Our sushi counters spread rice and shape rolls by hand, and the rolls differ from one cook to the next.
We need a countertop sushi rolling machine that lays an even sheet of cooked rice on seaweed and helps one operator to fill and shape the roll.

1. Volume: 200 machines a year.
2. Space: it stands in a 430 mm wide gap on a counter 700 mm deep. It is no higher than 560 mm, so that staff can see over it. In use, nothing reaches more than 850 mm from the wall.
3. Mass: 50 kg at most, for two people to carry.
4. Rice: it takes 5 kg in one filling and carries 90 N when heaped. The rice is kept warm, with no heating surface above 60 °C.
5. Seaweed: our sheets are 190 mm wide. Rice reaches to within 10 mm of both side edges. The operator can set its thickness from 2 to 10 mm and its length from 100 to 140 mm.
6. Roll: 35 mm square, to fit our present boxes.
7. Pace: a new sheet of rice every 10 seconds or faster.
8. Supply: 230 V single phase, 120 W at most.
9. Hands: no powered part within reach may press on a finger with more than 75 N. All drives stop when a guard is opened or the rice container is taken out. Handles and controls stand a push of 50 N.
10. Cleaning: everything that touches rice comes out without tools. The rest is wiped with wet cloths and meets vinegar, but no hose.
11. Maker: a sheet-metal and machine shop. There will be no steel moulds or press tools, and one fitter assembles each machine with hand tools.

**Design reasoning**

**Where the sheet travels**

The operator has to reach the seaweed to add the filling, yet the counter is only 700 mm deep. A fixed rolling table with a belt to feed it would hold its 160 mm of extra depth all day and make the machine about 770 mm deep. I put the roll unit on a slide instead. It goes in under the cutter, comes out at the speed of the rice and so collects the sheet. At rest the machine is 609 mm deep over the cap on its back. With the slide on its outer stop it reaches 769 mm.

The rice falls through one line: hopper, paddles, rollers, cutter, seaweed. Two upright frame plates, 266 mm apart, stand on either side of it. The gear trains, three of the four motors' outputs and most of the electrics sit outside the right plate in a dry column 95 mm wide. The plates are 5 mm aluminium. Each covers about 0.2 m², so it weighs 2.7 kg. In 5 mm steel the pair would add 10 kg and bring my 42 kg estimate past the limit.

**Loosening and pressing rice**

At 0.7 kg/l, 5 kg of rice needs about 7 litres. The hopper holds about 8.5 litres up to its front lip. Three shafts, 62 mm apart, carry 14 acetal paddles of 50 mm radius. Their circles overlap, so the rows of five, four and five are staggered. If the rice resists with half of its 90 N at the tips, the shafts need 45 N × 0.05 m = 2.3 N m. The 15 W feed motor gives 5 N m.

One large roller of 80 mm and two small ones of 40 mm, all HDPE, press the sheet between PP side plates. The motor turns the small rollers at 25 rpm, which is 52 mm/s at the surface. An 18-tooth pinion on a 36-tooth gear turns the large one at half that speed, so both faces of the sheet move alike. The motor's 4.1 N m leaves 4.1 / 0.020 = 205 N at the surface.

For the thickness, straight guides for the large roller would give rice two pairs of slideways to pack into, and would open the gear mesh by 0.4 mm at their ends. I swing the roller's carriers about the pinion's axis, so the centre distance stays at 40.5 mm. A knob on an M8 × 1 screw moves the gap from 1.2 to 11.7 mm, and the thread holds itself.

Hopper and rollers must lift out, so no coupling may need a tool. Each paddle shaft and small roller's shaft ends in an open crank, and a pin on the driver behind it pushes the crank round. The large roller's gear simply slides into mesh. The plastic rollers and paddles are shrunk on their shafts, with a groove run on to a dowel. The dowel carries the torque.

**A blade that a finger can stop**

The cutter motor could drive the blade directly, but 2.2 N m on a 9.5 mm throw is 230 N at the cam and about 200 N at the edge. So the cam only lifts, and a spring cuts. With 2 mm wire, 34 coils and 13 mm mean diameter, the spring has 1.9 N/mm. With the blade up it is stretched by 40 mm and pulls 76 N on an 82 mm horn. At the edge, 141 mm from the pivot, that is 44 N plus the bar's weight and any initial tension in the spring.

The rising bar could trap a finger against the front cover. The cam therefore works on a sprung lever on the arm's tail, which gives way for the whole stroke. I estimate 55 N at most there, still to be tested. The blade is PTFE, so that rice lets go of it, and a 3 mm steel strip keeps it straight.

**Slide and fold**

The slide has 200 mm of travel. A 6 W motor drives its rack through a belt and a 19-tooth pinion, at 52 mm/s. It could push with 90 N, so a slip clutch in the motor's pulley lets go at 0.85 N m. On the pinion's radius of 14.25 mm that is 60 N. When it is out, its rails hang on one roller and one acetal guide a side. A 50 N push on the handle then loads each rear roller with about 33 N. That push also tries to tip the machine with 50 N × 0.30 m = 15 N m about the front feet. Its weight resists with 41 N m, even if the centre of mass lay only 100 mm behind them.

A folding motor would add load to a tight 120 W and one more trap for fingers, while the operator is at the unit anyway to add the filling. A hand lever does it. It swings 21° and raises a rod by 30 mm, and links fold four stainless plates into a square. Their hinges lie in the plates' upper faces at 35 mm pitch, so the inside is 35 mm. A 50 N push gives 50 × 125 / 83 = 75 N at the rod, less what the return springs take.

**Making 200 a year**

Most sheet-metal pieces are stainless 304, laser-cut and bent where needed, and most of those that rice touches get a non-stick coat. The side covers are vacuum-formed ABS, which needs no steel mould. Shafts are turned, gears are hobbed, and plastic plates are routed. The right frame and the gear plate outside it share seven shafts and six idler studs. The studs' tips have 0.05 mm of room, so the seats of each plate are bored in one set-up.

I buy gearmotors, bearings, belt, slip clutch, timer, counter knob, switches, sensors, transformer and power supply. Motors and warmer run at 100 V, controls and sensors at 24 V. Cables pass through grommets in the right frame to a relay board under the right cover. That cover's mains leads part at one keyed connector, and its buttons at one header.

**Assembly and service**

The fitter starts from the base pan and adds the right frame with its motors, then the floor, deck and roller bed. The left frame closes the box. Gears and gear plate follow from outside, then thickness setting, electrics, back panel, foam tape and covers, and silicone round the control panel. The washable parts go in last: rollers, side plates, roll unit, hopper and lid. For service, the fitter cuts the silicone round the control panel. Three screws and two plugs then free the right cover, all but the density knob's leads, and the gear plate and relay board lie open. New silicone closes the seam again.

**Check against the brief**

- **Space:** met. It is 387 of 430 mm wide over the power switch, 609 of 700 mm deep, 500 of 560 mm high, and 769 of 850 mm deep in use, before the mains plug, which has 81 mm left.
- **Mass:** 42 kg estimated; to be weighed.
- **Rice:** 5 kg fits. The hopper under 90 N is to be tested. A 50 °C thermostat controls the warmer. Such a switch can open 5 K late, so a 60 °C one would let it reach 65 °C; the surface is to be measured, and so is how warm 30 W keeps a full hopper.
- **Sheet:** width and length are met. It is 180 mm wide, which leaves 5 of the allowed 10 mm at each edge, and the slide can take up to about 164 mm of length. The gap runs from 1.2 to 11.7 mm, but grooves 1 and 1.2 mm deep and springy rice add to the thickness. The 2 mm setting is to be tested; it may need shallower grooves.
- **Roll:** met at 35 mm between the plates.
- **Pace:** 148 mm in, 0.6 s of head start, 97 mm out, a 1.4 s cut and 51 mm more add up to about 7.7 s. Met on paper for the machine's own cycle. The operator's time at the unit comes on top, so the pace in use is to be tested. That leaves 2.3 s for seaweed, filling and fold: too short. Must the 10 s include them?
- **Power:** to be tested. Feed, rollers, slide and warmer would draw 1.4 A at 100 V together, and the 24 V supply adds about 14 W. That would be some 155 VA for two seconds, on a 150 VA transformer, and I would expect over 120 W. So the feed motor's relay has a second contact, which keeps the warmer off while that motor runs. That leaves 125 VA plus about a tenth lost in the transformer. The watts should be lower, but I have no margin to promise, so a smaller feed motor may be needed too. A 6 W one would save 30 VA, but its 2.5 N m barely covers the paddles' 2.3 N m: to be tested with a full hopper.
- **Fingers:** the falling blade's 44 N leaves 31 N for the bar's weight and the spring's initial tension; the total is to be measured. The slide meets 75 N on paper. Its motor alone would miss it with 90 N, but the clutch slips at 60 N. A fifth more would still be 72 N; its setting is to be tested. The rollers stay open: they can push with 205 N, some 50 mm behind the 17 mm gap under the raised blade. A guard there or a slip clutch in their drive must be worked out.
- **Guards:** to be tested. Switches on front cover, lid and hopper lie in series with the relay coils and cut the power to all drives. The feed motor has no brake, so the paddles' run-on must be measured.
- **50 N push:** tipping is met, at 15 N m against 41 N m; handle and controls are to be tested.
- **Cleaning:** missed for the blade, its bar and the bed plate under the rollers, which are screwed in and wiped in place. Bar and bed plate must get fastenings that open by hand from the front; room for fingers has to be worked out. The tie bar needs such fastenings too: it is bolted in 5 mm from the large roller, where rice can touch it. Salted vinegar pits its bare aluminium, so it has to be stainless. The roller seats' front screws end in the bed plate, so the seats need a fixing of their own. Hopper, rollers, side plates and roll unit come out by hand.
- **Maker:** met on tooling, with no steel moulds or press tools. Hand tools don't set clinch nuts, bearings or shrunk rollers, so the shop must fit these before the fitter starts.

One more weak spot is mine. The slide coasts about 14.5 mm, and its outer sensor stands only 24 mm before the stop, so a worn brake would bring it close. The sensor must move inward; how far is to be worked out.

The gears behind the right frame are plain steel and must stay dry, and live parts lie beside them. Water from a wet cloth could reach both through the slit of about 1 mm between the right cover and the frame's edge, and through the 0.8 mm seam round the control panel. Foam tape on the frame's edge closes the slit. In the seam the cover would scrape tape off as it slides on, so silicone is laid there once the cover is on. Where the frame runs forward beside the slide, the cover's edge stands flat on it without tape; that joint is to be tested with a wet cloth.

The model that follows doesn't have the hand fastenings, the stainless tie bar, the roller seats' own fixing, the rollers' guard or clutch and the outer sensor's new place yet. They hold up its release, and so does the answer on pace.

design.py (build123d, millimetres) builds the pieces and their assembly, and ends with product, the parts list, where each made piece names the folder of its shop programs. Its other words: bodies: what moves as one, the first standing still; joins: how the copies of a body hold; joints: a tree, each at 0 in the pose drawn; stops: copies that meet at the end of a range; loops: pins that close a linkage; couples: gears, screws, belts and cables; followers: pushed along until they touch; springs: their two ends; cables: drawn only; order: each copy with the way it comes from, and how far; show: about six seconds of the product at work; limbs: a latch, tab or flap that bends as part of its piece; carries: the load of its use; yearly: how many are made in a year; spec: the ratings, loads, sizes and flows of such a product; drives: what moves each axis; tools: tool points with their payload. Part 1 of 5:

FILE: design.py
"""Sushi roll robot: rice hopper, sheet rollers, cutter and a sliding roll unit that is folded by a hand lever."""
import functools
import math

from build123d import *


# x = 0 is the middle of the food bay. Places in the side view are (y, z).


def polar(start, length, degrees):
    return start[0] + length * math.cos(math.radians(degrees)), start[1] + length * math.sin(math.radians(degrees))


def bearing_to(start, end):
    return math.degrees(math.atan2(end[1] - start[1], end[0] - start[0]))


YEARLY = 200
CLEAR = {3: 3.4, 4: 4.5, 5: 5.5, 6: 6.6, 10: 11}  # clearance holes
SHEET, THIN, THICK = 2, 1.5, 3  # sheet thicknesses
PRESS = 0.02  # a reamed hole is so much under the pin that is pressed into it; half of it for a ball bearing
EDGE_BREAK = 0.3  # cut edges that a hand meets are chamfered so much, or tumbled; the chamfers are not drawn
SHRINK = 0.08  # a shaft is so much over the bore of a plastic roller or paddle, which goes on warm and leaves no crevice

# Covers
TOP, REAR, SKIRT = 500, 300, 22
PANEL_Y, NOSE_Y = -156, -196
CREASE_Z, KNEE_Z, NOSE_Z = 358, 166, 126
CROWN_R, CORNER_R, KNEE_R = 192, 24, 10
CROWN_Y = PANEL_Y + math.sqrt(CROWN_R**2 - (CREASE_Z - TOP + CROWN_R) ** 2)
RIGHT_LIP, RIGHT_SIDE, RIGHT_EDGE_R = 120, 233, 16
LEFT_LIP, LEFT_SIDE, LEFT_EDGE_R = -122, -147, 8
WALL, DRAFT = 2.5, 3
NOTCH_Y = (-8, 262)  # the hopper lock is worked here, and the paddle cranks pass when the hopper is lifted out
RIGHT_POSTS = [(-25, 440), (262, 440), (-110, 123)]  # their spigots sit in grommets
COVER_SCREW_X, COVER_REAR_Z, COVER_BOTTOM_Y = 150, (60, 395), -120  # three screws hold the right cover from outside
LEFT_PADS = [(-25, 440), (262, 450), (262, 262), (-110, 123)]
LID_HALF, LID_T, LID_SLOPE, LID_LIP, LID_SKIRT = 118, 3, 68, (-172, 366), 40
LID_CROWN = (CROWN_Y - CROWN_R * math.tan(math.radians(LID_SLOPE / 2)), TOP)
LID_FOOT = (LID_CROWN[0] - (TOP - LID_LIP[1]) / math.tan(math.radians(LID_SLOPE)), LID_LIP[1])

# Controls
PANEL_FACE, PANEL_RIGHT, PANEL_Z, PANEL_R = -153.5, 211, (222, 326), 12
PANEL_SCREWS = [(-128, 234), (-128, 286)]
DIAL_X, KNOB_Z, TIMER_Z = 181, 301, 250
TORQUE_PIN_D, TORQUE_PIN_UP = 4, 13  # holds the counter still while its knob turns
BUTTON_X, DENSITY_Z, STOP_Z = 183, 203, 105
ROCKER_X, ROCKER_Z, ROCKER_HOLE = (166, 202), 63, (19, 26)
POWER_ROCKER = (-112, 152)

# Frame
BAY, FRAME_T, FRAME_INSET = 133, 5, 4.5
OUTSIDE = BAY + FRAME_T
FRONT = -300
BASE_Z, BASE_FRONT, BASE_SCREWS = 28, -185, [(y, 40) for y in (-160, 50, 240)]
FEET = [(x, y) for x in (-100, 100) for y in (-150, 255)]
FLOOR_Z, BULKHEAD_Y, DECK_Z = 70, 56, 220
LEDGE, LEDGE_T, LEDGE_Y, LEDGE_HALF = 20, 3, -132, 162
LEDGE_SCREWS = [(LEDGE_Y + dy, FLOOR_Z - 13) for dy in (-140, 0, 140)]
FLOOR_SCREWS = [(s * 121, LEDGE_Y + dy) for s in (1, -1) for dy in (-153, -128, 128, 153)]
DECK_Y, DECK_SCREWS = (10, 289), [(y, DECK_Z + 9) for y in (25, 135, 235)]
DECK_RIM, DECK_FLANGE_END, UPSTAND_HALF, DECK_SEAL_T = DECK_Z + 16, 274, 125, 12
DECK_LIP_Y, DECK_LIP_Z, SPOUT_HALF, BEAD = DECK_Y[0] - 2 * SHEET, DECK_Z + 10, 104, 3
TRAY_T, TRAY_HALF, TRAY_L, TRAY_RIM = 1, SPOUT_HALF + 10, 214, 8
BULKHEAD_SCREWS = [(s * 125, 45) for s in (1, -1)]
BACK_Y, BACK_TOP, BACK_SCREWS = 295, 469, [(284, z) for z in (90, 190, 320, 425)]
BRIDGE_Z, BRIDGE_Y, BRIDGE_SCREWS = 354.5, (-150, -42), [(-128, 343), (-70, 343)]
BRIDGE_NOTCH_X, BRIDGE_NOTCH_Y = (83, 105), -81  # the side plates are lifted out through these
BLANKING_SCREWS = [(-25, y) for y in (-103, -78)]  # they close two spare holes in the bridge
SENSOR_Y, SENSOR_HALF, SENSOR_SCREW_Z = -60, 14, BRIDGE_Z + 20
SENSOR_FEET = [(s * (SENSOR_HALF + 12), SENSOR_Y + dy) for s in (1, -1) for dy in (-6, 6)]

# Front cover
GUARD_X, GUARD_Z, GUARD_Y = (-120, 137), (248, 354.5), -157
HINGE, HINGE_X, HINGE_PITCH, HINGE_REACH, LEAF = (-154.5, 357), (-97, 95), 26, 10, 1.2
MAGNET_X, MAGNET_Z, REED_Y = 127, (279, 311), -141
MAGNET_PITCH, REED_T, M3_WASHER_T = MAGNET_Z[1] - MAGNET_Z[0], 4, 0.5

# Guard switches of the lid and the hopper. The lid has two, at opposite corners, so that one opens whichever edge it is tipped about
LID_MAGNET, LID_SWITCH, HOPPER_MAGNET = (-80, 476), (-80, 463), (107, 96)
LIP_SWITCH, LIP_MAGNET_UP, LIP_MAGNET_T = (48, -143), 11, 8

# Gearing, all of module 1.5, between the right frame plate and the gear plate
MODULE, BACKLASH, FACE = 1.5, 0.15, 8
DRIVE_TEETH, IDLER_TEETH, WHEEL_TEETH, PINION_TEETH, ROLLER_TEETH, SLIDE_TEETH = 24, 28, 44, 18, 36, 19
NEAR, FAR = MODULE * (DRIVE_TEETH + IDLER_TEETH) / 2, MODULE * (DRIVE_TEETH + WHEEL_TEETH) / 2
POST_L, POST_D = 20, 12
GEAR_PLATE_X = OUTSIDE + POST_L
GEAR_X, GEAR_L, TEETH_AT, GEAR_SCREW = OUTSIDE + 1.6, 16.8, 1.9, 12.7
SHAFT_D, SHAFT_END, FLAT_R, SEAT_D = 10, GEAR_PLATE_X + FRAME_T, 4, 22
GEAR_POSTS = [(-125, 158), (-32, 160), (-25, 264), (106, 243)]

# Rollers
SHEET_HALF = 89.7  # 180 mm of rice between the side plates
HUB = (-79, 227)
PINION, FRONT_ROLL, BACK_ROLL = polar(HUB, NEAR, 74), polar(HUB, NEAR, 254), polar(HUB, NEAR, 319)
LARGE_ROLL = polar(PINION, MODULE * (PINION_TEETH + ROLLER_TEETH) / 2, 195)
LARGE_D, SMALL_D, LARGE_HUB_D, SMALL_HUB_D, HUB_HALF = 80, 40, 28, 20, 102.4
LARGE_DOWEL, SMALL_DOWEL = 4, 3
LARGE_DOWEL_X, SMALL_DOWEL_X = (HUB_HALF - d / 2 - 0.5 for d in (LARGE_DOWEL, SMALL_DOWEL))
LARGE_BANDS, SMALL_BANDS, LARGE_GROOVE, SMALL_GROOVE = 10, 8, 1.2, 1
GROOVES, GROOVE_PITCH, GROOVE_WIDTHS = 29, 6, (1.6, 4.4)
SEAT_X, SEAT_T, CARRIER_T, SIDE_PLATE_X, SIDE_PLATE_T = 103, 10, 8, 90.3, 12
INNER_GEAR_X, INNER_GEAR_L = 112, 12.5
CRANK_X, CRANK_TOE, CRANK_HALF, DISC_X, DISC_D, CRANK_PIN_D = 114, 12, 7, 126, 40, 5
CRANK_PIN_R = math.hypot(CRANK_TOE, CRANK_HALF + CRANK_PIN_D / 2)
CRANK_LAG = math.degrees(math.atan2(CRANK_HALF + CRANK_PIN_D / 2, CRANK_TOE))
BED_TOP, BED_SLOPE, BED_L, BED_GAP = (-109.5, 202), 35, 48, 2.5
BED_SCREWS = [polar(polar(BED_TOP, s, 180 + BED_SLOPE), 12, 270 + BED_SLOPE) for s in (15, 32)]
SEAT_POSTS, SIDE_PLATE_PEGS, SIDE_PLATE_SLIDE, NOSE_ARC = [BED_SCREWS[1], (-22, 180)], [(-122, 206), (-22, 198)], 7, (183, 222)
ROLLER_IDLER = polar(BACK_ROLL, NEAR, -15)
ROLLER_WHEEL = polar(ROLLER_IDLER, MODULE * (IDLER_TEETH + WHEEL_TEETH) / 2, -15)
ROLLER_MOTOR = polar(ROLLER_WHEEL, FAR, -15)

# Thickness setting: one turn of the knob opens the gap by 1 mm, from about 1 to 12
TIE, TIE_W, TIE_H, TIE_BELOW, TIE_BOLT_D, TIE_PEG_UP = (-87, 305), 15, 30, 8, 8, 16
TIE_PEG = (TIE[0], TIE[1] + TIE_PEG_UP)
KEEPER_FACE, KEEPER_T, KEEPER_KNOB_Z = LARGE_ROLL[0] - 3, 12, LARGE_ROLL[1] + 42
KEEPER_TOE, KEEPER_TOE_D, LARGE_SEAT_D, INSERT_DEEP = (KEEPER_FACE - 4, LARGE_ROLL[1] - 14), 8, 12.1, 8
LEAD, NUT_HALF, NUT_H, NUT_TRAVEL = 1, 13, 24, (-5.5, 5)
COLLAR_Y, CLIP_Y, CLIP_GROOVE = TIE[0] - NUT_HALF + NUT_TRAVEL[0], TIE[0] + NUT_HALF + NUT_TRAVEL[1], 0.75  # DIN 6799
BRACKET_Y = CLIP_Y + 0.8
BRACKET_SCREWS = [(BRACKET_Y + 15, KNOB_Z + dz) for dz in (-6, 6)]

# Cutter
BAR_CORNER, BAR_TILT, BAR_FACE, BAR_FLANGE, ARM_X = (-172, 219), 20, 36, 21, 127.9
BAR_TAB_HOLES, BLADE_BOLT_X, BLADE_BOLT_DOWN, BAR_HOLE_X = [(14, 13), (17, 27)], 111, 22, 92
BLADE_T, BLADE_HALF, BLADE_TOP, BLADE_EDGE, BLADE_SPACER_D = 4, 121, 8, 55, 8  # the edge passes the bed by 5
CUTTER_PIVOT, CUTTER_MOTOR, CAM_D, CAM_THROW, CAM_T = (-27, 243), (95, 180), 40, 9.5, 12
CUTTER_MOTOR_X, HOME_SENSOR = -100, (CUTTER_MOTOR[0], CUTTER_MOTOR[1] + 27)
MOTOR_BRACKET_SCREWS = [(-115, 150), (-115, 198)]
VANE_R, VANE_LEAD = 32, 35  # the vane's edges pass the sensor so many degrees before blade up and blade down, which the motor coasts
VANE_SCREWS = [polar((0, 0), 16, 190), polar((0, 0), 13, 260)]  # about the motor's shaft, with the cam's lobe toward -x
SPRING_X, SPRING_ENDS, ANCHOR_NECK = -120, [(-142, 325), (-27, 325)], 4

# The cam lifts the blade through a sprung lever on the left arm's tail, which gives way when the bar meets a finger
CAM_LEVER_X, CAM_LEVER_PIVOT, CAM_LEVER_PIN, CAM_LEVER_GIVE = -ARM_X + 0.2, (188, 150), (143, 152), 13
LIFT_SPRING_X, LIFT_SPRING_ENDS = -116, [(88, 130), (186, 88)]  # on the tail, and on the lever

# Tension springs: outer diameter, wire, coils, and free length inside the hooks
SPRINGS = {"Cutter spring": (15, 2, 34, 92), "Lift spring": (16, 2, 22, 70), "Lever spring": (10, 1.2, 19, 39), "Latch spring": (6, 0.6, 20, 22)}
NECKED_PIN_NECK, NECKED_PIN_END = 2.8, 2.1  # DIN 1469 C, 4 mm: the neck's diameter, and its middle from the pin's end

# Hopper
PADDLE_Z, PADDLE_STEP = 278, 62
PADDLE_SHAFTS = [(13 + k * PADDLE_STEP, PADDLE_Z) for k in range(3)]
PADDLE_COUNTS, PADDLE_PITCH, PADDLE_R, PADDLE_T, PADDLE_BORE = (5, 4, 5), 42, 50, 8, 12
PADDLE_DOWEL_X, PADDLE_LEAD_IN = (PADDLE_T - SMALL_DOWEL) / 2, 0.4  # the dowel lies flush in the paddle's right face
PADDLE_SPIN, DRIVER_PHASES = 172, (240, 120, 0)  # the drivers are set apart, so that their pushes on the hopper cancel
PADDLE_PIN, PADDLE_VANE, PADDLE_DISC_D = (22, -3.5), (12.5, 28), 54  # the pin bears 6 mm inside the end of its crank's vane
PADDLE_PIN_R, PADDLE_LAG = math.hypot(*PADDLE_PIN), bearing_to((0, 0), PADDLE_PIN)
PADDLE_IDLERS = [(y + PADDLE_STEP / 2, z + math.sqrt(NEAR**2 - PADDLE_STEP**2 / 4)) for y, z in PADDLE_SHAFTS[:2]]
FEED_WHEEL = polar(PADDLE_SHAFTS[2], FAR, -60)
FEED_MOTOR, FEED_MOTOR_SPIN = polar(FEED_WHEEL, FAR, -66), -76  # turned so that its screws lie clear of the wheel
THROAT, THROAT_Y, RIM_Z = 92, (-5, 190), 284.5
NECK_Z, MOUTH_HALF, MOUTH_Z, GATE_Z, MOUTH_FRONT, MOUTH_REAR = 345, 109, TOP - LID_T, 331, (-85, 437), 258
FLARE = math.degrees(math.atan2(MOUTH_HALF - THROAT, MOUTH_Z - NECK_Z))
HOPPER_MIDDLE, BEARING_PLATE_T, RAIL_LIP_Z = PADDLE_SHAFTS[1][0], 14, PADDLE_Z + 5.2
BEARING_PLATE_SCREWS = [(HOPPER_MIDDLE + s * PADDLE_STEP / 2, PADDLE_Z - 5) for s in (-1, 1)]
HOPPER_RAIL_SCREWS = [(HOPPER_MIDDLE + dy, 300) for dy in (-65, 0, 65)]
SETTING_BLOCKS, SETTING_BLOCK_H = [(s * 110, y) for s in (1, -1) for y in (28, 165)], 7.5
EAR_BACK, LOCK_TRAVEL, FLOOR_PEG = 16, 12, (21, 180)
LOCK_SHAFT, LOCK_LEAN, LOCK_SWING, LOCK_L, LOCK_PEG_R = (218, 244), 14, 22, 245, 215  # shut, the lever leans forward
LOCK_X, FINGER_X, FINGER_R = 127.5, 83, 5
FINGER_TIP = (THROAT_Y[1] + 2 * THIN + FINGER_R + 0.1, PADDLE_Z + 3)
LOCK_PEGS = [polar(LOCK_SHAFT, LOCK_PEG_R, 90 + LOCK_LEAN - turn) for turn in (0, LOCK_SWING)]
LOCK_STOP = polar(polar(LOCK_SHAFT, 60, 90 + LOCK_LEAN - LOCK_SWING), 12.7, LOCK_LEAN - LOCK_SWING)
THERMOSTAT, HEATER_Y = (-40, 178), 130

# Slide
TRAVEL, RAIL_Z, RAIL_H, RAIL_W, RAIL_Y = 200, 92, 24, 15, (-217, BULKHEAD_Y)
RAIL_PLAY, ROLLER_FLANGE = 0.6, 1.1  # up and down in the channel, and with 0.9 a side: more than brake and powder coat stray
TRACK_Z = RAIL_Z + RAIL_PLAY / 2 - 0.05  # the rail hangs on its rollers
GUIDE_Y, GUIDE_T, GUIDE_SCREWS = (-297, -190), 14.1, [(-280, TRACK_Z), (-215, TRACK_Z)]
SLIDE_ROLLERS = [(y, TRACK_Z) for y in (-166, -60, 15)]
COAST, OUT_LEAD, IN_LEAD = 14.5, 24, 20  # the slide runs on by COAST, so the rail's end passes its sensors well before the stops
SLIDE_SENSORS, SENSING_GAP = [(RAIL_Y[1] - TRAVEL + OUT_LEAD, RAIL_Z), (RAIL_Y[1] - IN_LEAD, RAIL_Z)], 1.5  # they reach into the right rail and face its web
RACK_Y, RACK_H, RACK_Z = (-170, 54), 12, RAIL_Z + RAIL_H / 2
RACK_SCREWS = [(y, RACK_Z + 4) for y in (-150, -95, 25)]
SLIDE_PINION, SLIDE_PINION_X = (-156, RACK_Z + RACK_H - MODULE + MODULE * SLIDE_TEETH / 2 + 0.25), 122
SHROUD_SCREWS = [(-180, 126), (-140, 149)]
RACK_COVER_Y, RACK_COVER_Z, RACK_COVER_SCREWS = (-272, -190), RACK_Z + RACK_H + 2.5, [(y, 125.5) for y in (-260, -202)]
STOP_BLOCK_Y, STOP_BLOCK_H, STOP_BLOCK_SCREWS = (36, 54), 8, [(y, RACK_Z + 4) for y in (40, 47)]
PAWL_PIVOT, PAWL_PEG, PAWL_LIFT = (-184, 123), (-168, 125), 20
DROP_KNOB, DROP_RANGE, DROP_PLATE_X, DROP_PLATE_HALF = (105, 37), 6, (97.5, 119.8), 11.5
DROP_SLOT_W, DROP_LEG_L, FORK_PRONG, FORK_L, FORK_PLAY = 4.2, 18, 3, 15, 0.2
TONGUE_Y, TONGUE_H = (15, 19), 2.5  # a tongue on the unit's wall runs in the drop plate's fork and keeps it square
SLIDE_SPEED, HEAD_START = 52, 31  # mm/s; the rollers feed the sheet down to the cassette while the slide comes to rest
DROP_SENSOR = (DROP_KNOB[1] + DROP_PLATE_HALF - DROP_RANGE - IN_LEAD - HEAD_START, 133)
SHEET_START, DELIVERED = IN_LEAD + DROP_RANGE + HEAD_START - COAST, TRAVEL - OUT_LEAD + COAST  # where the slide comes to rest: in, with the drop plate in the middle of its slot, and out
PULLEY_TEETH, PULLEY_R, BELT_CENTRES = 20, 15.35, 250  # HTD 5M belt, 600 long
BELT_SLOPE, BELT_TAKE_UP = -12, 2
SLIDE_MOTOR = polar(SLIDE_PINION, BELT_CENTRES, BELT_SLOPE)

# Roll unit
UNIT_X, UNIT_Y, UNIT_TOP, UNIT_BAR, UNIT_APRON_Z, SHELF_Y = 114, (-184, 52), 142, 24, 86, 15
RAIL_SCREWS, TIE_STRIP_SCREW = [(y, RAIL_Z) for y in (-150, -100, 25)], (-199, RAIL_Z)
APRON_SCREWS, SHELF_SCREWS = [(-174, 110), (-174, 131)], [(22, 131), (42, 131)]
FENCE_Y, FENCE_SCREWS, BUMPER_Y = 31, [(s * 48, 45) for s in (1, -1)], -168
LEVER_PIVOT, HANDLE, HANDLE_D, HANDLE_HALF = (-125, 122), (-250, 141), 18, 68
LEVER_SLOT_Z, LIFT_ROLLER_D = (96.3, 132.6), 10  # the slots' ends stop the lever both ways
LATCH_PIVOT, LATCH_LIFT, LATCH_PIN, LATCH_ANCHOR = (-140, 133), 5, (-110, 131), (-110, 96)
LEVER_ANCHOR, LUG_R, LUG_WAY, UNIT_SPRING_X = (-175, 96), 24, 260, 106
LEVER_LUG = polar(LEVER_PIVOT, LUG_R, LUG_WAY)
WING_X, WING_Y = (74, 102), (-120, -86)  # the open plates lie on the wings

# Cassette for a 35 x 35 roll; its hinges lie in the plates' upper face
ROLL, PLATE_Z, CASSETTE_Y, BACK_PLATE_W, SEAM, PLAY = 35, UNIT_TOP + SHEET, -42, 44, 0.15, 0.3
CHEEK_X = UNIT_X - PLAY - THICK
PULL_X, OUTER_X, EAR_X, INNER_X = (CHEEK_X - k * (SHEET + PLAY) for k in (1, 2, 3, 4))  # the layers of links and ears
BACK_HINGE, FRONT_HINGE, LID_HINGE = ((CASSETTE_Y + k * ROLL / 2, PLATE_Z) for k in (1, -1, -3))
LUG, LIFT_LINK, EAR_R, EAR_TAB = 16, 40, 5, 10
PIVOT_BORE, HINGE_BORE, ROD_BORE = 4.02, 4.05, 6.05  # 0.05 over the shoulder screws, the hinge pins and the lift rod
ROD = (CASSETTE_Y, PLATE_Z - LUG - math.sqrt(LIFT_LINK**2 - (ROLL / 2) ** 2))
LIFT = PLATE_Z - math.sqrt(LIFT_LINK**2 - (ROLL / 2 + LUG) ** 2) - ROD[1]
HORN, ANCHOR_DOWN = (2, 13), 9  # the pull link's pins: on the fourth plate, and on the cheek, where it gives a square
ANCHOR_AHEAD = (ROLL * (sum(HORN) - ANCHOR_DOWN) + 2 * HORN[1] * ANCHOR_DOWN) / (ROLL + 2 * HORN[0])
PULL_FROM, PULL_TO = (FRONT_HINGE[0] - ANCHOR_AHEAD, PLATE_Z - ANCHOR_DOWN), (LID_HINGE[0] - HORN[0], PLATE_Z + HORN[1])
CHEEK_SCREWS = [(CASSETTE_Y + dy, PLATE_Z - 10) for dy in (-6, 6)]
CHEEK_PEGS, BAYONET = [(CASSETTE_Y + dy, PLATE_Z - 20) for dy in (-16, 16)], 11
NORI_HALF, NORI_RANGE, STOP_FOOT = 96, 2, 13
STOP_STUDS = [(NORI_HALF - 7, dy) for dy in (-5, 5)]  # the stops are fixed from below
_reach, _rise, _drop = ROD[0] - LEVER_PIVOT[0], ROD[1] + LIFT - LEVER_PIVOT[1], LEVER_PIVOT[1] - ROD[1]
LEVER_SWING = math.degrees(math.atan2(_rise, _reach) + math.asin(_drop / math.hypot(_reach, _rise)))

# Electrics
BOARD, BOARD_SIZE, BOARD_T, BOARD_HOLE_INSET, STANDOFF_L = (152, 395), (170, 100), 2, 5, 8
BOARD_HOLES = [(sx * (BOARD_SIZE[0] / 2 - BOARD_HOLE_INSET), sy * (BOARD_SIZE[1] / 2 - BOARD_HOLE_INSET)) for sx in (-1, 1) for sy in (-1, 1)]
SOCKETS = {"mains": (66, 36), "feed": (66, 22), "rollers": (66, 8), "cutter": (66, -6), "slide": (66, -27), "warmer": (40, -42),  # 100 V
           "supply": (12, -42), "home": (-2, -42), "slide in": (-14, -42), "slide out": (-26, -42), "drop": (-38, -42), "panel": (-54, -42),
           "timer": (-74, -26), "cover": (-74, -12), "rice": (-74, 2), "hopper": (-74, 16), "lid": (-74, 28), "lid lip": (-60, 40)}
CONTROLLER, CONTROLLER_EARS = (22, 385), 42
SUPPLY, SUPPLY_EARS = (228, 308), 37
CAPACITORS = [(238, z) for z in (128, 155, 182, 209)]
GROMMETS = [((146, 108), 20), ((218, 98), 20), ((SENSOR_Y, 389), 10), ((-125, 324), 10), ((270, LID_SWITCH[1]), 10), ((-115, 366), 10)]
COVER_SOCKET, COVER_SOCKET_H, COVER_SOCKET_EARS, COVER_PLUG_TOP = (-20, 48), 24, 15, 32
TRANSFORMER, TRANSFORMER_FEET = (-56, 185), [(dx, dy) for dx in (-40, 40) for dy in (-36, 36)]
INLET, PROTECTOR = (85, 78), (30, 78)
EARTH_STUD, BACK_EARTH, DECK_EARTH, FRAME_EARTH = (55, 225), (-20, 100), (-20, 245), (257, 150)
CLINCH_D, NUT_FLANGE = 5.4, 19  # hole for an M4 clinch nut, and a flange that leaves it 7 to the edge


def motor_screws(shaft, flange, spin):
    """The four screws of a gearhead whose middle lies toward spin from its shaft."""
    offset, circle = {70: (15, 82), 60: (10, 70)}[flange]
    return [polar(polar(shaft, offset, spin), circle / 2, spin + 45 + 90 * k) for k in range(4)]


def beside(centre, reach, degrees=0):
    return [polar(centre, s * reach, degrees) for s in (-1, 1)]


def far_sides(start, end, neck):
    """Where a spring's hooks bear on two anchors."""
    way = bearing_to(start, end)
    return polar(start, -neck / 2, way), polar(end, neck / 2, way)


FRAME_CLAMPS = [*BASE_SCREWS, GUIDE_SCREWS[0], SEAT_POSTS[1], BRIDGE_SCREWS[0], DECK_SCREWS[1], BACK_SCREWS[-1]]  # both frame plates are screwed to the mill through these holes
BEARING_SEATS = [PINION, FRONT_ROLL, BACK_ROLL, *PADDLE_SHAFTS, SLIDE_PINION]
IDLER_STUDS = [HUB, ROLLER_IDLER, *PADDLE_IDLERS, ROLLER_WHEEL, FEED_WHEEL]
BIG_MOTOR_SCREWS = motor_screws(ROLLER_MOTOR, 70, 0) + motor_screws(FEED_MOTOR, 70, FEED_MOTOR_SPIN)
TRANSFORMER_SCREWS = [(TRANSFORMER[0] + dx, TRANSFORMER[1] + dy) for dx, dy in TRANSFORMER_FEET]
BOARD_POSTS = [(BOARD[0] + u, BOARD[1] + v) for u, v in BOARD_HOLES]
DEVICE_SCREWS = [*beside(CONTROLLER, CONTROLLER_EARS, 90), *beside(SUPPLY, SUPPLY_EARS), *CAPACITORS]
LID_MAGNET_STUDS, LID_SWITCH_SCREWS, HOPPER_MAGNET_STUDS = beside(LID_MAGNET, MAGNET_PITCH / 2), beside(LID_SWITCH, MAGNET_PITCH / 2), beside(HOPPER_MAGNET, MAGNET_PITCH / 2, 90)
LIP_SWITCH_SCREWS, LIP_MAGNET_SCREWS = beside(LIP_SWITCH, MAGNET_PITCH / 2), beside((0, 0), MAGNET_PITCH / 2)
COVER_SOCKET_SCREWS = beside(COVER_SOCKET, COVER_SOCKET_EARS, 90)
COVER_INSET = WALL + (OUTSIDE - RIGHT_LIP) * math.tan(math.radians(DRAFT))
COVER_BRACKETS, COVER_FOOT = [*(((REAR - COVER_INSET, z), 0) for z in COVER_REAR_Z), ((COVER_BOTTOM_Y, SKIRT + COVER_INSET), -90)], [(-14, -6), (-14, 6)]
COVER_BRACKET_SCREWS = [polar(polar(place, u, way), v, way + 90) for place, way in COVER_BRACKETS for u, v in COVER_FOOT]
HOOKS = {"Cutter spring": far_sides(*SPRING_ENDS, ANCHOR_NECK), "Lift spring": far_sides(*LIFT_SPRING_ENDS, ANCHOR_NECK),
         "Lever spring": far_sides(LEVER_ANCHOR, LEVER_LUG, NECKED_PIN_NECK), "Latch spring": far_sides(LATCH_ANCHOR, LATCH_PIN, NECKED_PIN_NECK)}


# ---------------------------------------------------------------- sketches and features that many pieces share


def outline(*corners):
    """A polygon; a corner's third number rounds it."""
    with BuildSketch() as sketch:
        Polygon(*[c[:2] for c in corners], align=None)
        for c in corners:
            if len(c) > 2:
                fillet(sketch.vertices().sort_by_distance((*c[:2], 0))[0], c[2])
    return sketch.sketch


def frame_of(u0, v0, u1, v1, r=0):
    return outline(*[(u, v, r) if r else (u, v) for u, v in ((u0, v0), (u1, v0), (u1, v1), (u0, v1))])


def tapered(r0, length, r1):
    """An arm along x with a round at each end."""
    flank = math.degrees(math.acos((r0 - r1) / length))
    root, tip = ([polar(centre, r, s * flank) for s in (1, -1)] for centre, r in (((0, 0), r0), ((length, 0), r1)))
    with BuildSketch() as sketch:
        with BuildLine():
            ThreePointArc(root[0], (-r0, 0), root[1])
            Line(root[1], tip[1])
            ThreePointArc(tip[1], (length + r1, 0), tip[0])
            Line(tip[0], root[0])
        make_face()
    return sketch.sketch


def strip(t, *corners):
    """The section of a bent sheet that lies to the left of a line through the corners. The inside radius is t, or a corner's third number."""
    ways = [Vector(*b[:2]).sub(Vector(*a[:2])).normalized() for a, b in zip(corners, corners[1:])]
    near, far = [], []
    for corner, before, after in zip(corners, [ways[0], *ways], [*ways, ways[-1]]):
        shift = Vector(-before.Y - after.Y, before.X + after.X) * t / (1 + before.dot(after))
        turn, r = before.cross(after).Z, corner[2] if len(corner) > 2 else t
        radii = [(), ()] if abs(turn) < 1e-6 else [(r + t,), (r,)] if turn > 0 else [(r,), (r + t,)]
        near.append((*corner[:2], *radii[0]))
        far.append((corner[0] + shift.X, corner[1] + shift.Y, *radii[1]))
    return outline(*near, *far[::-1])


def across(sketch, x0, x1, mode=Mode.ADD):
    """Extrudes a side view (y, z) along x."""
    extrude(Plane.YZ.offset(x0) * sketch, x1 - x0, dir=(1, 0, 0), mode=mode)


def along(sketch, y0, y1, mode=Mode.ADD):
    """Extrudes a front view (x, z) along y."""
    extrude(Plane.XZ.offset(-y0) * sketch, y1 - y0, dir=(0, 1, 0), mode=mode)


def upward(sketch, z0, z1, mode=Mode.ADD):
    """Extrudes a plan (x, y) along z."""
    extrude(Plane.XY.offset(z0) * sketch, z1 - z0, dir=(0, 0, 1), mode=mode)


def holes(d, points, plane=Plane.XY, depth=REAR - FRONT):
    with Locations(plane), Locations(*points):
        Hole(d / 2, depth)


def circles(d, *points):
    """Holes in the sketch at hand."""
    with Locations(*points):
        Circle(d / 2, mode=Mode.SUBTRACT)


def slot(start, end, width, mode=Mode.SUBTRACT):
    with Locations(((start[0] + end[0]) / 2, (start[1] + end[1]) / 2)):
        SlotCenterToCenter(math.dist(start, end), width, rotation=bearing_to(start, end), mode=mode)


def turned(*steps, bore=0, ends=0.5):
    """Revolves steps (diameter, from, to) about z, with chamfers at both ends."""
    rim = [(d / 2, z) for d, z0, z1 in steps for z in (z0, z1)]
    (r0, z0), (r1, z1) = rim[0], rim[-1]
    if ends:
        rim = [(r0 - ends, z0), (r0, z0 + ends), *rim[1:-1], (r1, z1 - ends), (r1 - ends, z1)]
    lead = min(ends, 0.3) if bore else 0
    core = [(bore / 2 + lead, z1), (bore / 2, z1 - lead), (bore / 2, z0 + lead), (bore / 2 + lead, z0)] if lead else [(bore / 2, z1), (bore / 2, z0)]
    revolve(Plane.XZ * outline(*rim, *core), Axis.Z)


def blind_hole(d, z, depth, way):
    """A tapped hole in an end face at z, with the core drill's run-out and point under it."""
    core = {4: 3.3, 5: 4.2, 6: 5}[d] / 2
    drilled = depth + d / 2
    section = [(0, 0), (d / 2, 0), (d / 2, depth), (core, depth), (core, drilled), (0, drilled + 0.6 * core)]
    revolve(Plane.XZ * outline(*[(r, z + way * s) for r, s in section]), Axis.Z, mode=Mode.SUBTRACT)


def flat(r, z0, z1):
    """A flat for a set screw, toward +x."""
    with Locations((r, 0, z0)):
        Box(10, 20, z1 - z0, align=(Align.MIN, Align.CENTER, Align.MIN), mode=Mode.SUBTRACT)


def radial_hole(d, z, reach, degrees=0):
    with Locations(Rot(0, 0, degrees) * Pos(0, 0, z) * Rot(0, 90, 0)):
        Cylinder(d / 2, reach, align=(Align.CENTER, Align.CENTER, Align.MIN), mode=Mode.SUBTRACT)


def dowel_groove(d, z):
    """A round-bottomed groove across an upper face, along x, for a dowel whose axis lies at z."""
    with BuildSketch() as section:
        slot((0, z), (0, z + 2 * d), d, Mode.ADD)
    across(section.sketch, -LARGE_HUB_D, LARGE_HUB_D, Mode.SUBTRACT)


def involute(teeth):
    """A spur gear's outline, 20 degrees, with a tooth on +x."""
    pitch, angle = MODULE * teeth / 2, math.radians(20)
    base, tip, root = pitch * math.cos(angle), pitch + MODULE, pitch - 1.25 * MODULE
    roll = lambda r: math.tan(math.acos(base / r)) - math.acos(base / r)
    half = lambda r: math.degrees((math.pi * MODULE / 2 - BACKLASH) / (2 * pitch) + roll(pitch) - roll(max(r, base)))
    foot = max(base, root)
    with BuildSketch() as sketch:
        with BuildLine():
            for k in range(teeth):
                point = lambda r, s, step=0: polar((0, 0), r, (k + step) * 360 / teeth + s * half(r))
                for s in (-1, 1):
                    ThreePointArc(point(foot, s), point(pitch, s), point(tip, s))
                    if foot > root:
                        Line(point(root, s), point(foot, s))
                RadiusArc(point(tip, -1), point(tip, 1), -tip)
                RadiusArc(point(root, 1), point(root, -1, 1), -root)
        make_face()
    return sketch.sketch


ABOVE = (Align.CENTER, Align.CENTER, Align.MIN)


def block(w, h, z0, z1, at=(0, 0), r=0, mode=Mode.ADD):
    upward(frame_of(at[0] - w / 2, at[1] - h / 2, at[0] + w / 2, at[1] + h / 2, r), z0, z1, mode)


def peg(d, z0, z1, at=(0, 0), mode=Mode.ADD):
    with Locations((*at, z0)):
        Cylinder(d / 2, z1 - z0, align=ABOVE, mode=mode)


def hexagon(af, z0, z1, mode=Mode.ADD):
    with BuildSketch() as sketch:
        RegularPolygon(af / 2, 6, major_radius=False)
    upward(sketch.sketch, z0, z1, mode)


# ---------------------------------------------------------------- covers


def cover_outline(inset=0):
    with BuildSketch() as sketch:
        with BuildLine():
            Polyline((CROWN_Y, TOP), (REAR, TOP), (REAR, SKIRT), (NOSE_Y, SKIRT), (NOSE_Y, NOSE_Z), (PANEL_Y, KNEE_Z), (PANEL_Y, CREASE_Z))
            RadiusArc((PANEL_Y, CREASE_Z), (CROWN_Y, TOP), CROWN_R)
        make_face()
        for corner in ((REAR, TOP), (REAR, SKIRT), (NOSE_Y, SKIRT), (NOSE_Y, NOSE_Z), (PANEL_Y, CREASE_Z), (PANEL_Y, KNEE_Z)):
            fillet(sketch.vertices().sort_by_distance((*corner, 0))[0], KNEE_R if corner[1] == KNEE_Z else CORNER_R)
        if inset:
            offset(amount=-inset)
    return sketch.sketch


@functools.cache
def cover_body(lip, side, edge_r, inset=0):
    """A side cover as a solid, drafted from its lip; with inset, the room in it."""
    way = 1 if side > lip else -1
    with BuildPart() as body:
        across(cover_outline(inset), lip, side - way * inset)
        draft(body.faces().filter_by(Plane.YZ, reverse=True), Plane((lip, 0, 0), z_dir=(way, 0, 0)), DRAFT)
        fillet(body.faces().sort_by(Axis.X)[-1 if way > 0 else 0].edges(), edge_r - inset)
    return body.part


def on_cover(x, y, z, facing):
    """The plane of a control on the right cover's drafted front; facing is the face's direction in the side view."""
    (ny, nz), lean = polar((0, 0), 1, facing), math.radians(DRAFT)
    inset = (x - RIGHT_LIP) * math.tan(lean)
    return Plane((x, y - ny * inset, z - nz * inset), x_dir=(math.cos(lean), -ny * math.sin(lean), -nz * math.sin(lean)), z_dir=(math.sin(lean), ny * math.cos(lean), nz * math.cos(lean)))


DENSITY_SEAT = on_cover(BUTTON_X, PANEL_Y, DENSITY_Z, 180)
START_SEAT = on_cover(BUTTON_X, (PANEL_Y + NOSE_Y) / 2, (KNEE_Z + NOSE_Z) / 2, 135)
STOP_SEAT = on_cover(BUTTON_X, NOSE_Y, STOP_Z, 180)
ROCKER_SEATS = [*(on_cover(x, NOSE_Y, ROCKER_Z, 180) for x in ROCKER_X), Plane((RIGHT_SIDE, *POWER_ROCKER), x_dir=(0, 1, 0), z_dir=(1, 0, 0))]
BUTTON_HOLES = [(DENSITY_SEAT, 10.2), (START_SEAT, 22.3), (STOP_SEAT, 16.2)]  # IEC 60947-5-1 panel holes
COVER_SEATS = [*(on_cover(COVER_SCREW_X, REAR, z, 0) for z in COVER_REAR_Z), on_cover(COVER_SCREW_X, COVER_BOTTOM_Y, SKIRT, -90)]
COVER_HOLES = [(seat, CLEAR[5]) for seat in COVER_SEATS]
TICK_W, TICK_DEEP = 1, 0.3
DENSITY_TICKS = [[polar((0, 0), r, 225 - 27 * k) for r in (15, 17)] for k in range(11)]
PANEL_SEAM = 0.8
PANEL_SEAT = on_cover(PANEL_RIGHT + PANEL_SEAM, PANEL_Y, sum(PANEL_Z) / 2, 180)


def panel_opening():
    half = (PANEL_Z[1] - PANEL_Z[0]) / 2 + PANEL_SEAM
    return frame_of(RIGHT_LIP - PANEL_RIGHT, -half, 0, half, PANEL_R + PANEL_SEAM)


def rocker_opening():
    w, h = ROCKER_HOLE
    return frame_of(-w / 2, -h / 2, w / 2, h / 2, 1.6)


def make_right_cover():
    with BuildPart() as cover:
        add(cover_body(RIGHT_LIP, RIGHT_SIDE, RIGHT_EDGE_R))
        add(cover_body(RIGHT_LIP, RIGHT_SIDE, RIGHT_EDGE_R, WALL), mode=Mode.SUBTRACT)
        across(frame_of(FRONT, 0, REAR + 10, CREASE_Z), RIGHT_LIP - 1, OUTSIDE, Mode.SUBTRACT)
        across(frame_of(NOTCH_Y[0], CREASE_Z, NOTCH_Y[1], TOP + 10), RIGHT_LIP - 1, OUTSIDE, Mode.SUBTRACT)
        extrude(PANEL_SEAT.offset(1) * panel_opening(), -WALL - 4, mode=Mode.SUBTRACT)
        for seat, d in BUTTON_HOLES + COVER_HOLES:
            holes(d, [(0, 0)], seat, WALL + 3)
        with BuildSketch() as ticks:
            for ends in DENSITY_TICKS:
                slot(*ends, TICK_W, Mode.ADD)
        extrude(DENSITY_SEAT.offset(1) * ticks.sketch, -1 - TICK_DEEP, mode=Mode.SUBTRACT)
        for seat in ROCKER_SEATS:
            extrude(seat.offset(1) * rocker_opening(), -WALL - 4, mode=Mode.SUBTRACT)
    return cover.part


def make_left_cover():
    with BuildPart() as cover:
        add(cover_body(LEFT_LIP, LEFT_SIDE, LEFT_EDGE_R))
        add(cover_body(LEFT_LIP, LEFT_SIDE, LEFT_EDGE_R, WALL), mode=Mode.SUBTRACT)
        across(frame_of(FRONT, 0, REAR + 10, GUARD_Z[0]), -OUTSIDE, LEFT_LIP + 1, Mode.SUBTRACT)
        with Locations(*[Plane((LEFT_SIDE, *p), z_dir=(-1, 0, 0)) for p in LEFT_PADS]):
            CounterSinkHole(CLEAR[3] / 2, 3.4, WALL + 1, 90)
    return cover.part


def make_cover_post():  # solvent-glued into the right cover
    with BuildPart() as post:
        turned((6, -FRAME_T - 1.5, 1.5), (18, 1.5, RIGHT_SIDE - WALL - OUTSIDE), ends=1)
    return post.part


def make_cover_bracket():
    """z = 0 lies on the frame, and its leg follows the draft of the cover's wall at x = 0."""
    leg, (x, y, _) = polar((0, 0), 19, 90 + DRAFT), COVER_SEATS[0].origin
    seat = Plane((y - REAR + COVER_INSET, 0, x - OUTSIDE), z_dir=(leg[1], 0, -leg[0]))
    with BuildPart() as bracket:
        along(strip(SHEET, (-20, 0), (0, 0), leg), -11, 11)
        holes(CLEAR[4], COVER_FOOT, depth=SHEET)
        holes(4, [(0, 0)], seat, 2 * WALL + SHEET)
    return bracket.part


def make_cover_pad():  # solvent-glued into the left cover
    with BuildPart() as pad:
        turned((24, 0, -LEFT_SIDE - WALL - OUTSIDE), bore=CLEAR[3])
    return pad.part


LIP_SEAT = Plane((LIP_SWITCH[0], *polar(LID_FOOT, LIP_MAGNET_UP, LID_SLOPE)), x_dir=(1, 0, 0), z_dir=(0, *polar((0, 0), 1, LID_SLOPE + 90)))


def make_lid():
    with BuildPart() as lid:
        across(strip(LID_T, (REAR, TOP - LID_SKIRT), (REAR, TOP, 12), (*LID_CROWN, CROWN_R - LID_T), (*LID_FOOT, 10), LID_LIP), -LID_HALF, LID_HALF)
        holes(CLEAR[3], LID_MAGNET_STUDS, Plane.XZ.offset(-REAR), 2 * LID_T)
        with Locations(LIP_SEAT), Locations(*LIP_MAGNET_SCREWS):
            CounterSinkHole(CLEAR[3] / 2, 3.4, LID_T + 1, 90)
    return lid.part


GUARD_SCREWS = [(x + s * HINGE_PITCH / 2, HINGE[1] - HINGE_REACH) for x in HINGE_X for s in (-1, 1)]
LEAF_SCREWS = [(x + s * HINGE_PITCH / 2, HINGE[0] + HINGE_REACH + 2) for x in HINGE_X for s in (-1, 1)]


def make_front_cover():
    with BuildPart() as guard:
        with BuildSketch():
            add(outline((GUARD_X[0], GUARD_Z[0], 5), (GUARD_X[1], GUARD_Z[0], 5), (GUARD_X[1], GUARD_Z[1], 1), (GUARD_X[0], GUARD_Z[1], 1)))
            circles(CLEAR[3], *[(MAGNET_X, z) for z in MAGNET_Z])
        extrude(amount=LID_T)
        with Locations(*[(*p, LID_T) for p in GUARD_SCREWS]):
            CounterSinkHole(CLEAR[3] / 2, 3.4, counter_sink_angle=90)
    return guard.part


def make_panel_plate():
    with BuildPart() as panel:
        upward(strip(SHEET, (OUTSIDE, PANEL_SCREWS[0][0] + 10), (OUTSIDE, PANEL_FACE), (PANEL_RIGHT, PANEL_FACE)), *PANEL_Z)
        along(outline((BAY, PANEL_Z[0]), (PANEL_RIGHT, PANEL_Z[0], PANEL_R), (PANEL_RIGHT, PANEL_Z[1], PANEL_R), (BAY, PANEL_Z[1])), PANEL_Y, 0, Mode.INTERSECT)
        along(frame_of(DIAL_X - 22.6, TIMER_Z - 22.6, DIAL_X + 22.6, TIMER_Z + 22.6), PANEL_Y, 0, Mode.SUBTRACT)  # DIN 43700 cut-out, 45 x 45
        across(frame_of(PANEL_FACE + 14, KNOB_Z + 11, 0, TOP), BAY, BAY + 10, Mode.SUBTRACT)  # way for the cover switch's lead
        holes(8, [(DIAL_X, KNOB_Z)], Plane.XZ)
        holes(TORQUE_PIN_D, [(DIAL_X, KNOB_Z + TORQUE_PIN_UP)], Plane.XZ)
        holes(CLEAR[4], PANEL_SCREWS, Plane.YZ)
    return panel.part


# ---------------------------------------------------------------- frame


def frame_blank():
    """What both frame plates share."""
    nose = NOSE_Y + FRAME_INSET
    with BuildSketch() as sketch:
        add(cover_outline(FRAME_INSET))
        add(outline((nose + 20, SKIRT + FRAME_INSET), (nose + 20, NOSE_Z + 8), (FRONT + 4, RAIL_Z + 10, 8), (FRONT + 4, FLOOR_Z - 22, 5), (nose - 12, FLOOR_Z - 24), (nose + 8, SKIRT + FRAME_INSET)))
        circles(CLEAR[4], *BASE_SCREWS, *LEDGE_SCREWS, *DECK_SCREWS, *BACK_SCREWS, *BRIDGE_SCREWS, *GUIDE_SCREWS, *SEAT_POSTS)
        circles(6, *SLIDE_ROLLERS, CUTTER_PIVOT)
        circles(8, LOCK_SHAFT)
    return sketch.sketch


def make_right_frame():
    with BuildPart() as plate:
        with BuildSketch():
            add(frame_blank())
            add(outline((RACK_COVER_Y[0] - 12, RAIL_Z + 10), (RACK_COVER_Y[0] - 2, RACK_COVER_Z + 12, 5), (NOSE_Y + 16, RACK_COVER_Z + 12), (NOSE_Y + 16, RAIL_Z + 10)))
            circles(SEAT_D - PRESS / 2, *BEARING_SEATS)
            circles(8, *IDLER_STUDS, *SLIDE_SENSORS, DROP_SENSOR)
            circles(30.4, ROLLER_MOTOR, FEED_MOTOR)  # pilots of the gearheads
            for place, d in [(SLIDE_MOTOR, 18.4), *((p, CLEAR[4]) for p in motor_screws(SLIDE_MOTOR, 60, 0))]:  # the motor slides to tension its belt
                slot(*beside(place, BELT_TAKE_UP, BELT_SLOPE), d)
            circles(CLEAR[5], *BIG_MOTOR_SCREWS)
            circles(CLEAR[4], *SHROUD_SCREWS)
            circles(5 - PRESS, *LOCK_PEGS, LOCK_STOP)
            circles(4, *GEAR_POSTS, *PANEL_SCREWS, *BRACKET_SCREWS, *DEVICE_SCREWS, *COVER_BRACKET_SCREWS, *COVER_SOCKET_SCREWS, FRAME_EARTH)
            circles(3, *BOARD_POSTS, *RACK_COVER_SCREWS, *[(REED_Y, z) for z in MAGNET_Z])
            for place, d in GROMMETS:
                circles(d, place)
            circles(10, *RIGHT_POSTS)
            slot(polar(TIE, 7, 208), polar(TIE, 6, 25), 12)
        extrude(amount=FRAME_T)
    return plate.part


def make_left_frame():
    with BuildPart() as plate:
        with BuildSketch():
            add(frame_blank())
            circles(3, *LEFT_PADS)
            circles(CLEAR[6], PINION)
            circles(4, SPRING_ENDS[0])
            circles(6, PAWL_PIVOT)
            circles(5 - PRESS, PAWL_PEG)
            circles(14, TIE)  # way for a driver
        extrude(amount=FRAME_T)
    return plate.part


def make_base_pan():
    with BuildPart() as pan:
        along(strip(SHEET, (-BAY, BASE_Z + NUT_FLANGE), (-BAY, BASE_Z), (BAY, BASE_Z), (BAY, BASE_Z + NUT_FLANGE)), BASE_FRONT + 2 * SHEET, BACK_Y - SHEET - 0.5)
        across(strip(SHEET, (BASE_FRONT, FLOOR_Z - 5.5), (BASE_FRONT, BASE_Z), (0, BASE_Z)), -BAY + 2 * SHEET, BAY - 2 * SHEET)
        holes(CLINCH_D, BASE_SCREWS, Plane.YZ)
        holes(CLEAR[10], FEET)
        holes(4, [EARTH_STUD])
        holes(CLINCH_D, TRANSFORMER_SCREWS)
        with BuildSketch(Plane.XY.offset(BASE_Z)):  # cooling air comes in here
            with Locations((50, 145)), GridLocations(12, 0, 8, 1):
                SlotOverall(60, 4, rotation=90)
        extrude(amount=SHEET, mode=Mode.SUBTRACT)
    return pan.part


def make_ledge():
    """The angle that carries the floor: x inward from the frame, y along it, z down from the floor."""
    with BuildPart() as ledge:
        along(outline((0, 0), (LEDGE, 0), (LEDGE, LEDGE_T), (LEDGE_T, LEDGE_T), (LEDGE_T, LEDGE), (0, LEDGE)), -LEDGE_HALF, LEDGE_HALF)
        holes(4, [(y - LEDGE_Y, FLOOR_Z - SHEET - z) for y, z in LEDGE_SCREWS], Plane.YZ)
        holes(4, [(BAY - x, y - LEDGE_Y) for x, y in FLOOR_SCREWS if x > 0])
    return ledge.part

def make_floor():
    """The dark bottom plate with its front lip; its back rises to the deck and shuts off the motors."""
    under_deck, half = DECK_Z - SHEET, BAY - 0.3
    with BuildPart() as floor:
        across(strip(SHEET, (BULKHEAD_Y - 19, under_deck - SHEET), (BULKHEAD_Y, under_deck - SHEET), (BULKHEAD_Y, FLOOR_Z), (FRONT, FLOOR_Z), (FRONT, FLOOR_Z - 14)), -half, half)
        along(frame_of(-BAY, 115, -ARM_X + 3, 166), BULKHEAD_Y - 1, BULKHEAD_Y + 3, Mode.SUBTRACT)  # way for the cutter's tail
        holes(CLEAR[4], FLOOR_SCREWS)
        holes(4, BULKHEAD_SCREWS, Plane.XY.offset(DECK_Z), 10)
        holes(CLEAR[4], MOTOR_BRACKET_SCREWS, Plane.XZ)
    return floor.part


def make_deck():
    """A tray that is open only between its two front lips, so that what is spilt runs off into the waste tray. The screws that pass through it are set in sealant."""
    under = DECK_Z - SHEET
    with BuildPart() as deck:
        along(strip(SHEET, (-BAY, DECK_RIM), (-BAY, under), (BAY, under), (BAY, DECK_RIM)), DECK_Y[0], DECK_FLANGE_END)
        across(strip(SHEET, (DECK_Y[0], under), (DECK_Y[1], under), (DECK_Y[1], DECK_RIM)), -UPSTAND_HALF, UPSTAND_HALF)
        for x0, x1 in ((SPOUT_HALF, BAY - 2 * SHEET), (-BAY + 2 * SHEET, -SPOUT_HALF)):
            across(strip(SHEET, (DECK_LIP_Y, DECK_LIP_Z), (DECK_LIP_Y, under), (DECK_FLANGE_END, under)), x0, x1)
        holes(CLINCH_D, DECK_SCREWS, Plane.YZ)
        holes(CLINCH_D, SETTING_BLOCKS)
        holes(4, [DECK_EARTH])
        holes(3, HOPPER_MAGNET_STUDS)
        holes(CLEAR[4], BULKHEAD_SCREWS)
    return deck.part


def make_deck_seal():
    """Closed-cell foam round the deck's upstand and in both corners; the back panel squeezes it by 30%."""
    back = DECK_Y[1] + (BACK_Y - SHEET - DECK_Y[1]) / 0.7
    half = [(UPSTAND_HALF, DECK_Y[1]), (UPSTAND_HALF, DECK_FLANGE_END), (BAY, DECK_FLANGE_END), (BAY, back, 4)]
    with BuildPart() as seal:
        upward(outline(*half, *[(-c[0], *c[1:]) for c in half[::-1]]), 0, DECK_SEAL_T)
    return seal.part


def make_right_deck_bead():
    """Sealant between the deck's flange and the frame: along its top edge, down its ends, and in the corner at the lip."""
    under, flange = DECK_Z - SHEET, BAY - SHEET
    with BuildPart() as bead:
        along(outline((flange, DECK_RIM), (BAY, DECK_RIM), (BAY, DECK_RIM + BEAD)), DECK_Y[0], DECK_FLANGE_END)
        for end, way, foot in ((DECK_Y[0], -1, DECK_LIP_Z), (DECK_FLANGE_END, 1, under + DECK_SEAL_T)):
            upward(outline((flange, end), (BAY, end), (BAY, end + way * BEAD)), foot, DECK_RIM + 1)
        upward(frame_of(BAY - 2 * SHEET, DECK_LIP_Y, BAY, DECK_Y[0]), under, DECK_LIP_Z)
        holes(13, [LOCK_SHAFT], Plane.YZ)  # wiped clear of the lock shaft
    return bead.part


def make_left_deck_bead():
    with BuildPart() as bead:
        add(make_right_deck_bead())
        mirror(about=Plane.YZ, mode=Mode.REPLACE)
    return bead.part


def make_back_panel():
    with BuildPart() as panel:
        upward(strip(SHEET, (BAY, BACK_Y - 18), (BAY, BACK_Y), (-BAY, BACK_Y), (-BAY, BACK_Y - 18)), BASE_Z + 22, BACK_TOP)
        along(frame_of(-BAY + 2 * SHEET, BASE_Z, BAY - 2 * SHEET, BACK_TOP), BACK_Y - SHEET, BACK_Y)
        holes(CLINCH_D, BACK_SCREWS, Plane.YZ)
        holes(4, [BACK_EARTH], Plane.XZ)
        with BuildSketch() as openings:
            with Locations(INLET):
                RectangleRounded(27.5, 20, 3)  # IEC 60320 C14
            with Locations(PROTECTOR):
                Circle(6.1)
            with Locations((0, 170)), GridLocations(12, 0, 17, 1):
                SlotOverall(50, 4, rotation=90)
        along(openings.sketch, BACK_Y - SHEET, BACK_Y, Mode.SUBTRACT)
        holes(3, beside(INLET, 20) + LID_SWITCH_SCREWS, Plane.XZ)
    return panel.part


def make_bridge():
    with BuildPart() as bridge:
        along(strip(SHEET, (BAY, BRIDGE_Z - NUT_FLANGE), (BAY, BRIDGE_Z), (-BAY, BRIDGE_Z), (-BAY, BRIDGE_Z - NUT_FLANGE)), *BRIDGE_Y)
        for s in (1, -1):
            upward(frame_of(s * BRIDGE_NOTCH_X[0], BRIDGE_NOTCH_Y, s * BRIDGE_NOTCH_X[1], 0, 3), BRIDGE_Z - SHEET, BRIDGE_Z, Mode.SUBTRACT)
        holes(CLINCH_D, BRIDGE_SCREWS, Plane.YZ)
        holes(3, LEAF_SCREWS + SENSOR_FEET + LIP_SWITCH_SCREWS + BLANKING_SCREWS)
        holes(14, [(0, SENSOR_Y)])
    return bridge.part


def make_sensor_bracket():
    with BuildPart() as bracket:
        along(strip(SHEET, (0, 28), (0, 0), (18, 0)), -11, 11)
        holes(CLEAR[3], [(x - SENSOR_HALF, y - SENSOR_Y) for x, y in SENSOR_FEET if x > 0])
        holes(CLEAR[3], [(0, SENSOR_SCREW_Z - BRIDGE_Z)], Plane.YZ)
    return bracket.part


def make_waste_tray():
    """A shallow channel; with its two sides welded on all along, it holds a third of a litre."""
    half = TRAY_L / 2
    with BuildPart() as tray:
        across(strip(TRAY_T, (-half, TRAY_RIM), (-half, 0), (half, 0), (half, TRAY_RIM)), -TRAY_HALF + TRAY_T, TRAY_HALF - TRAY_T)
    return tray.part


def make_tray_side():
    half, r = TRAY_L / 2, 2 * TRAY_T
    with BuildPart() as wall:
        upward(outline((-half, TRAY_RIM), (-half, 0, r), (half, 0, r), (half, TRAY_RIM)), 0, TRAY_T)
    return wall.part


# ---------------------------------------------------------------- gearing


def make_gear_plate():
    """Its seats, like the right frame's, are bored in one set-up, so that it goes on to all six studs and seven shafts at once."""
    with BuildPart() as plate:
        with BuildSketch():
            add(outline((-174, 110, 12), (-140, 110, 10), (-112, 148, 10), (52, 148, 15), (64, 196, 15), (180, 218, 12), (180, 246, 15), (152, 296, 15), (114, 316, 15), (36, 316, 15),
                        (-2, 296, 15), (-22, 282, 10), (-88, 282, 12), (-88, 220, 8), (-108, 203, 12), (-174, 135, 12)))
            circles(SEAT_D - PRESS / 2, *BEARING_SEATS)
            circles(8, *IDLER_STUDS)
            circles(CLEAR[4], *GEAR_POSTS)
        extrude(amount=FRAME_T)
    return plate.part


def make_post():
    with BuildPart() as post:
        turned((POST_D, 0, POST_L), bore=4.5)
    return post.part


GREASE_GROOVE = (9, 8.5, 11.5)  # diameter, from, to; packed with food-grade grease


def make_idler_stud():
    """The bush closes by 0.04 as it is pressed into its gear, and then runs with 0.06."""
    journal = SHAFT_D - 0.1
    with BuildPart() as stud:
        turned((8.04, -FRAME_T, 0), (journal, 0, GREASE_GROOVE[1]), GREASE_GROOVE, (journal, GREASE_GROOVE[2], POST_L), (7.95, POST_L, POST_L + FRAME_T))
    return stud.part


IDLER_BORE, BUSH_FLANGE = 14, 3.3


def make_idler_bush():
    with BuildPart() as bush:
        turned((18, 0, BUSH_FLANGE), (IDLER_BORE + 0.05, BUSH_FLANGE, POST_L - 0.4), bore=SHAFT_D)
    return bush.part


def idler(teeth):
    with BuildPart() as gear:
        upward(involute(teeth), 0, FACE)
        holes(IDLER_BORE, [(0, 0)])
    return gear.part


def make_idler():
    return idler(IDLER_TEETH)


def make_idler_wheel():
    return idler(WHEEL_TEETH)


def make_drive_gear():
    """Its bosses lie between the inner rings of the two bearings, and so hold the shaft."""
    with BuildPart() as gear:
        turned((13.5, 0, TEETH_AT), (20, TEETH_AT, GEAR_L - 0.8), (13.5, GEAR_L - 0.8, GEAR_L), ends=0)
        upward(involute(DRIVE_TEETH), TEETH_AT, TEETH_AT + FACE)
        holes(SHAFT_D, [(0, 0)])
        for degrees in (0, 90):
            radial_hole(4, GEAR_SCREW, 11, degrees)
    return gear.part


INNER_FACE, SLIDE_FACE, HUB_L = 6.5, 4.8, 6
INNER_SCREW, SLIDE_SCREW = INNER_FACE + HUB_L / 2, SLIDE_FACE + HUB_L / 2


def hub_gear(teeth, hub, bore, screws, face=INNER_FACE):
    with BuildPart() as gear:
        upward(involute(teeth), 0, face)
        peg(hub, 0, face + HUB_L)
        holes(bore, [(0, 0)])
        for degrees in screws:
            radial_hole(4, face + HUB_L / 2, hub, degrees)
    return gear.part


def make_roller_pinion():
    return hub_gear(PINION_TEETH, 20, SHAFT_D, [0])


def make_roller_gear():
    return hub_gear(ROLLER_TEETH, 24, 12, [0, 90])


def make_slide_pinion():
    return hub_gear(SLIDE_TEETH, 20, SHAFT_D, [0], SLIDE_FACE)


def make_pinion_shroud():
    """Closes round the slide pinion down to the rack, so that no finger gets between them."""
    low, r = RACK_Z + RACK_H + 2.5, MODULE * (SLIDE_TEETH + 2) / 2 + 1.25
    with BuildPart() as shroud:
        with BuildSketch():
            add(outline((-188, low, 2), (-130, low, 2), (-130, 157, 4), (-158, 157, 3), (-188, 127, 3)))
            circles(2 * r, SLIDE_PINION)
            circles(4, *SHROUD_SCREWS)
        extrude(amount=BAY - SLIDE_PINION_X)
    return shroud.part


GEAR_FLAT = (GEAR_X + GEAR_SCREW - 4, GEAR_X + GEAR_SCREW + 4)
PINION_FLAT = (INNER_GEAR_X + INNER_SCREW - 4, INNER_GEAR_X + INNER_SCREW + 4)
SLIDE_FLAT = (SLIDE_PINION_X + SLIDE_SCREW - 3, SLIDE_PINION_X + SLIDE_SCREW + 3)
SEAT_FIT = SHAFT_D - 0.01  # g6, to slide through the bearings


def driver(disc_d, pin_r):
    """A crank-pin driver; z is the machine's x."""
    with BuildPart() as disc:
        turned((disc_d, DISC_X, BAY - 0.8), (13, BAY - 0.8, BAY + 0.4), (SEAT_FIT, BAY + 0.4, SHAFT_END))
        flat(FLAT_R, *GEAR_FLAT)
        holes(CRANK_PIN_D - PRESS, [(pin_r, 0)])
    return disc.part


def make_driver():
    return driver(DISC_D, CRANK_PIN_R)
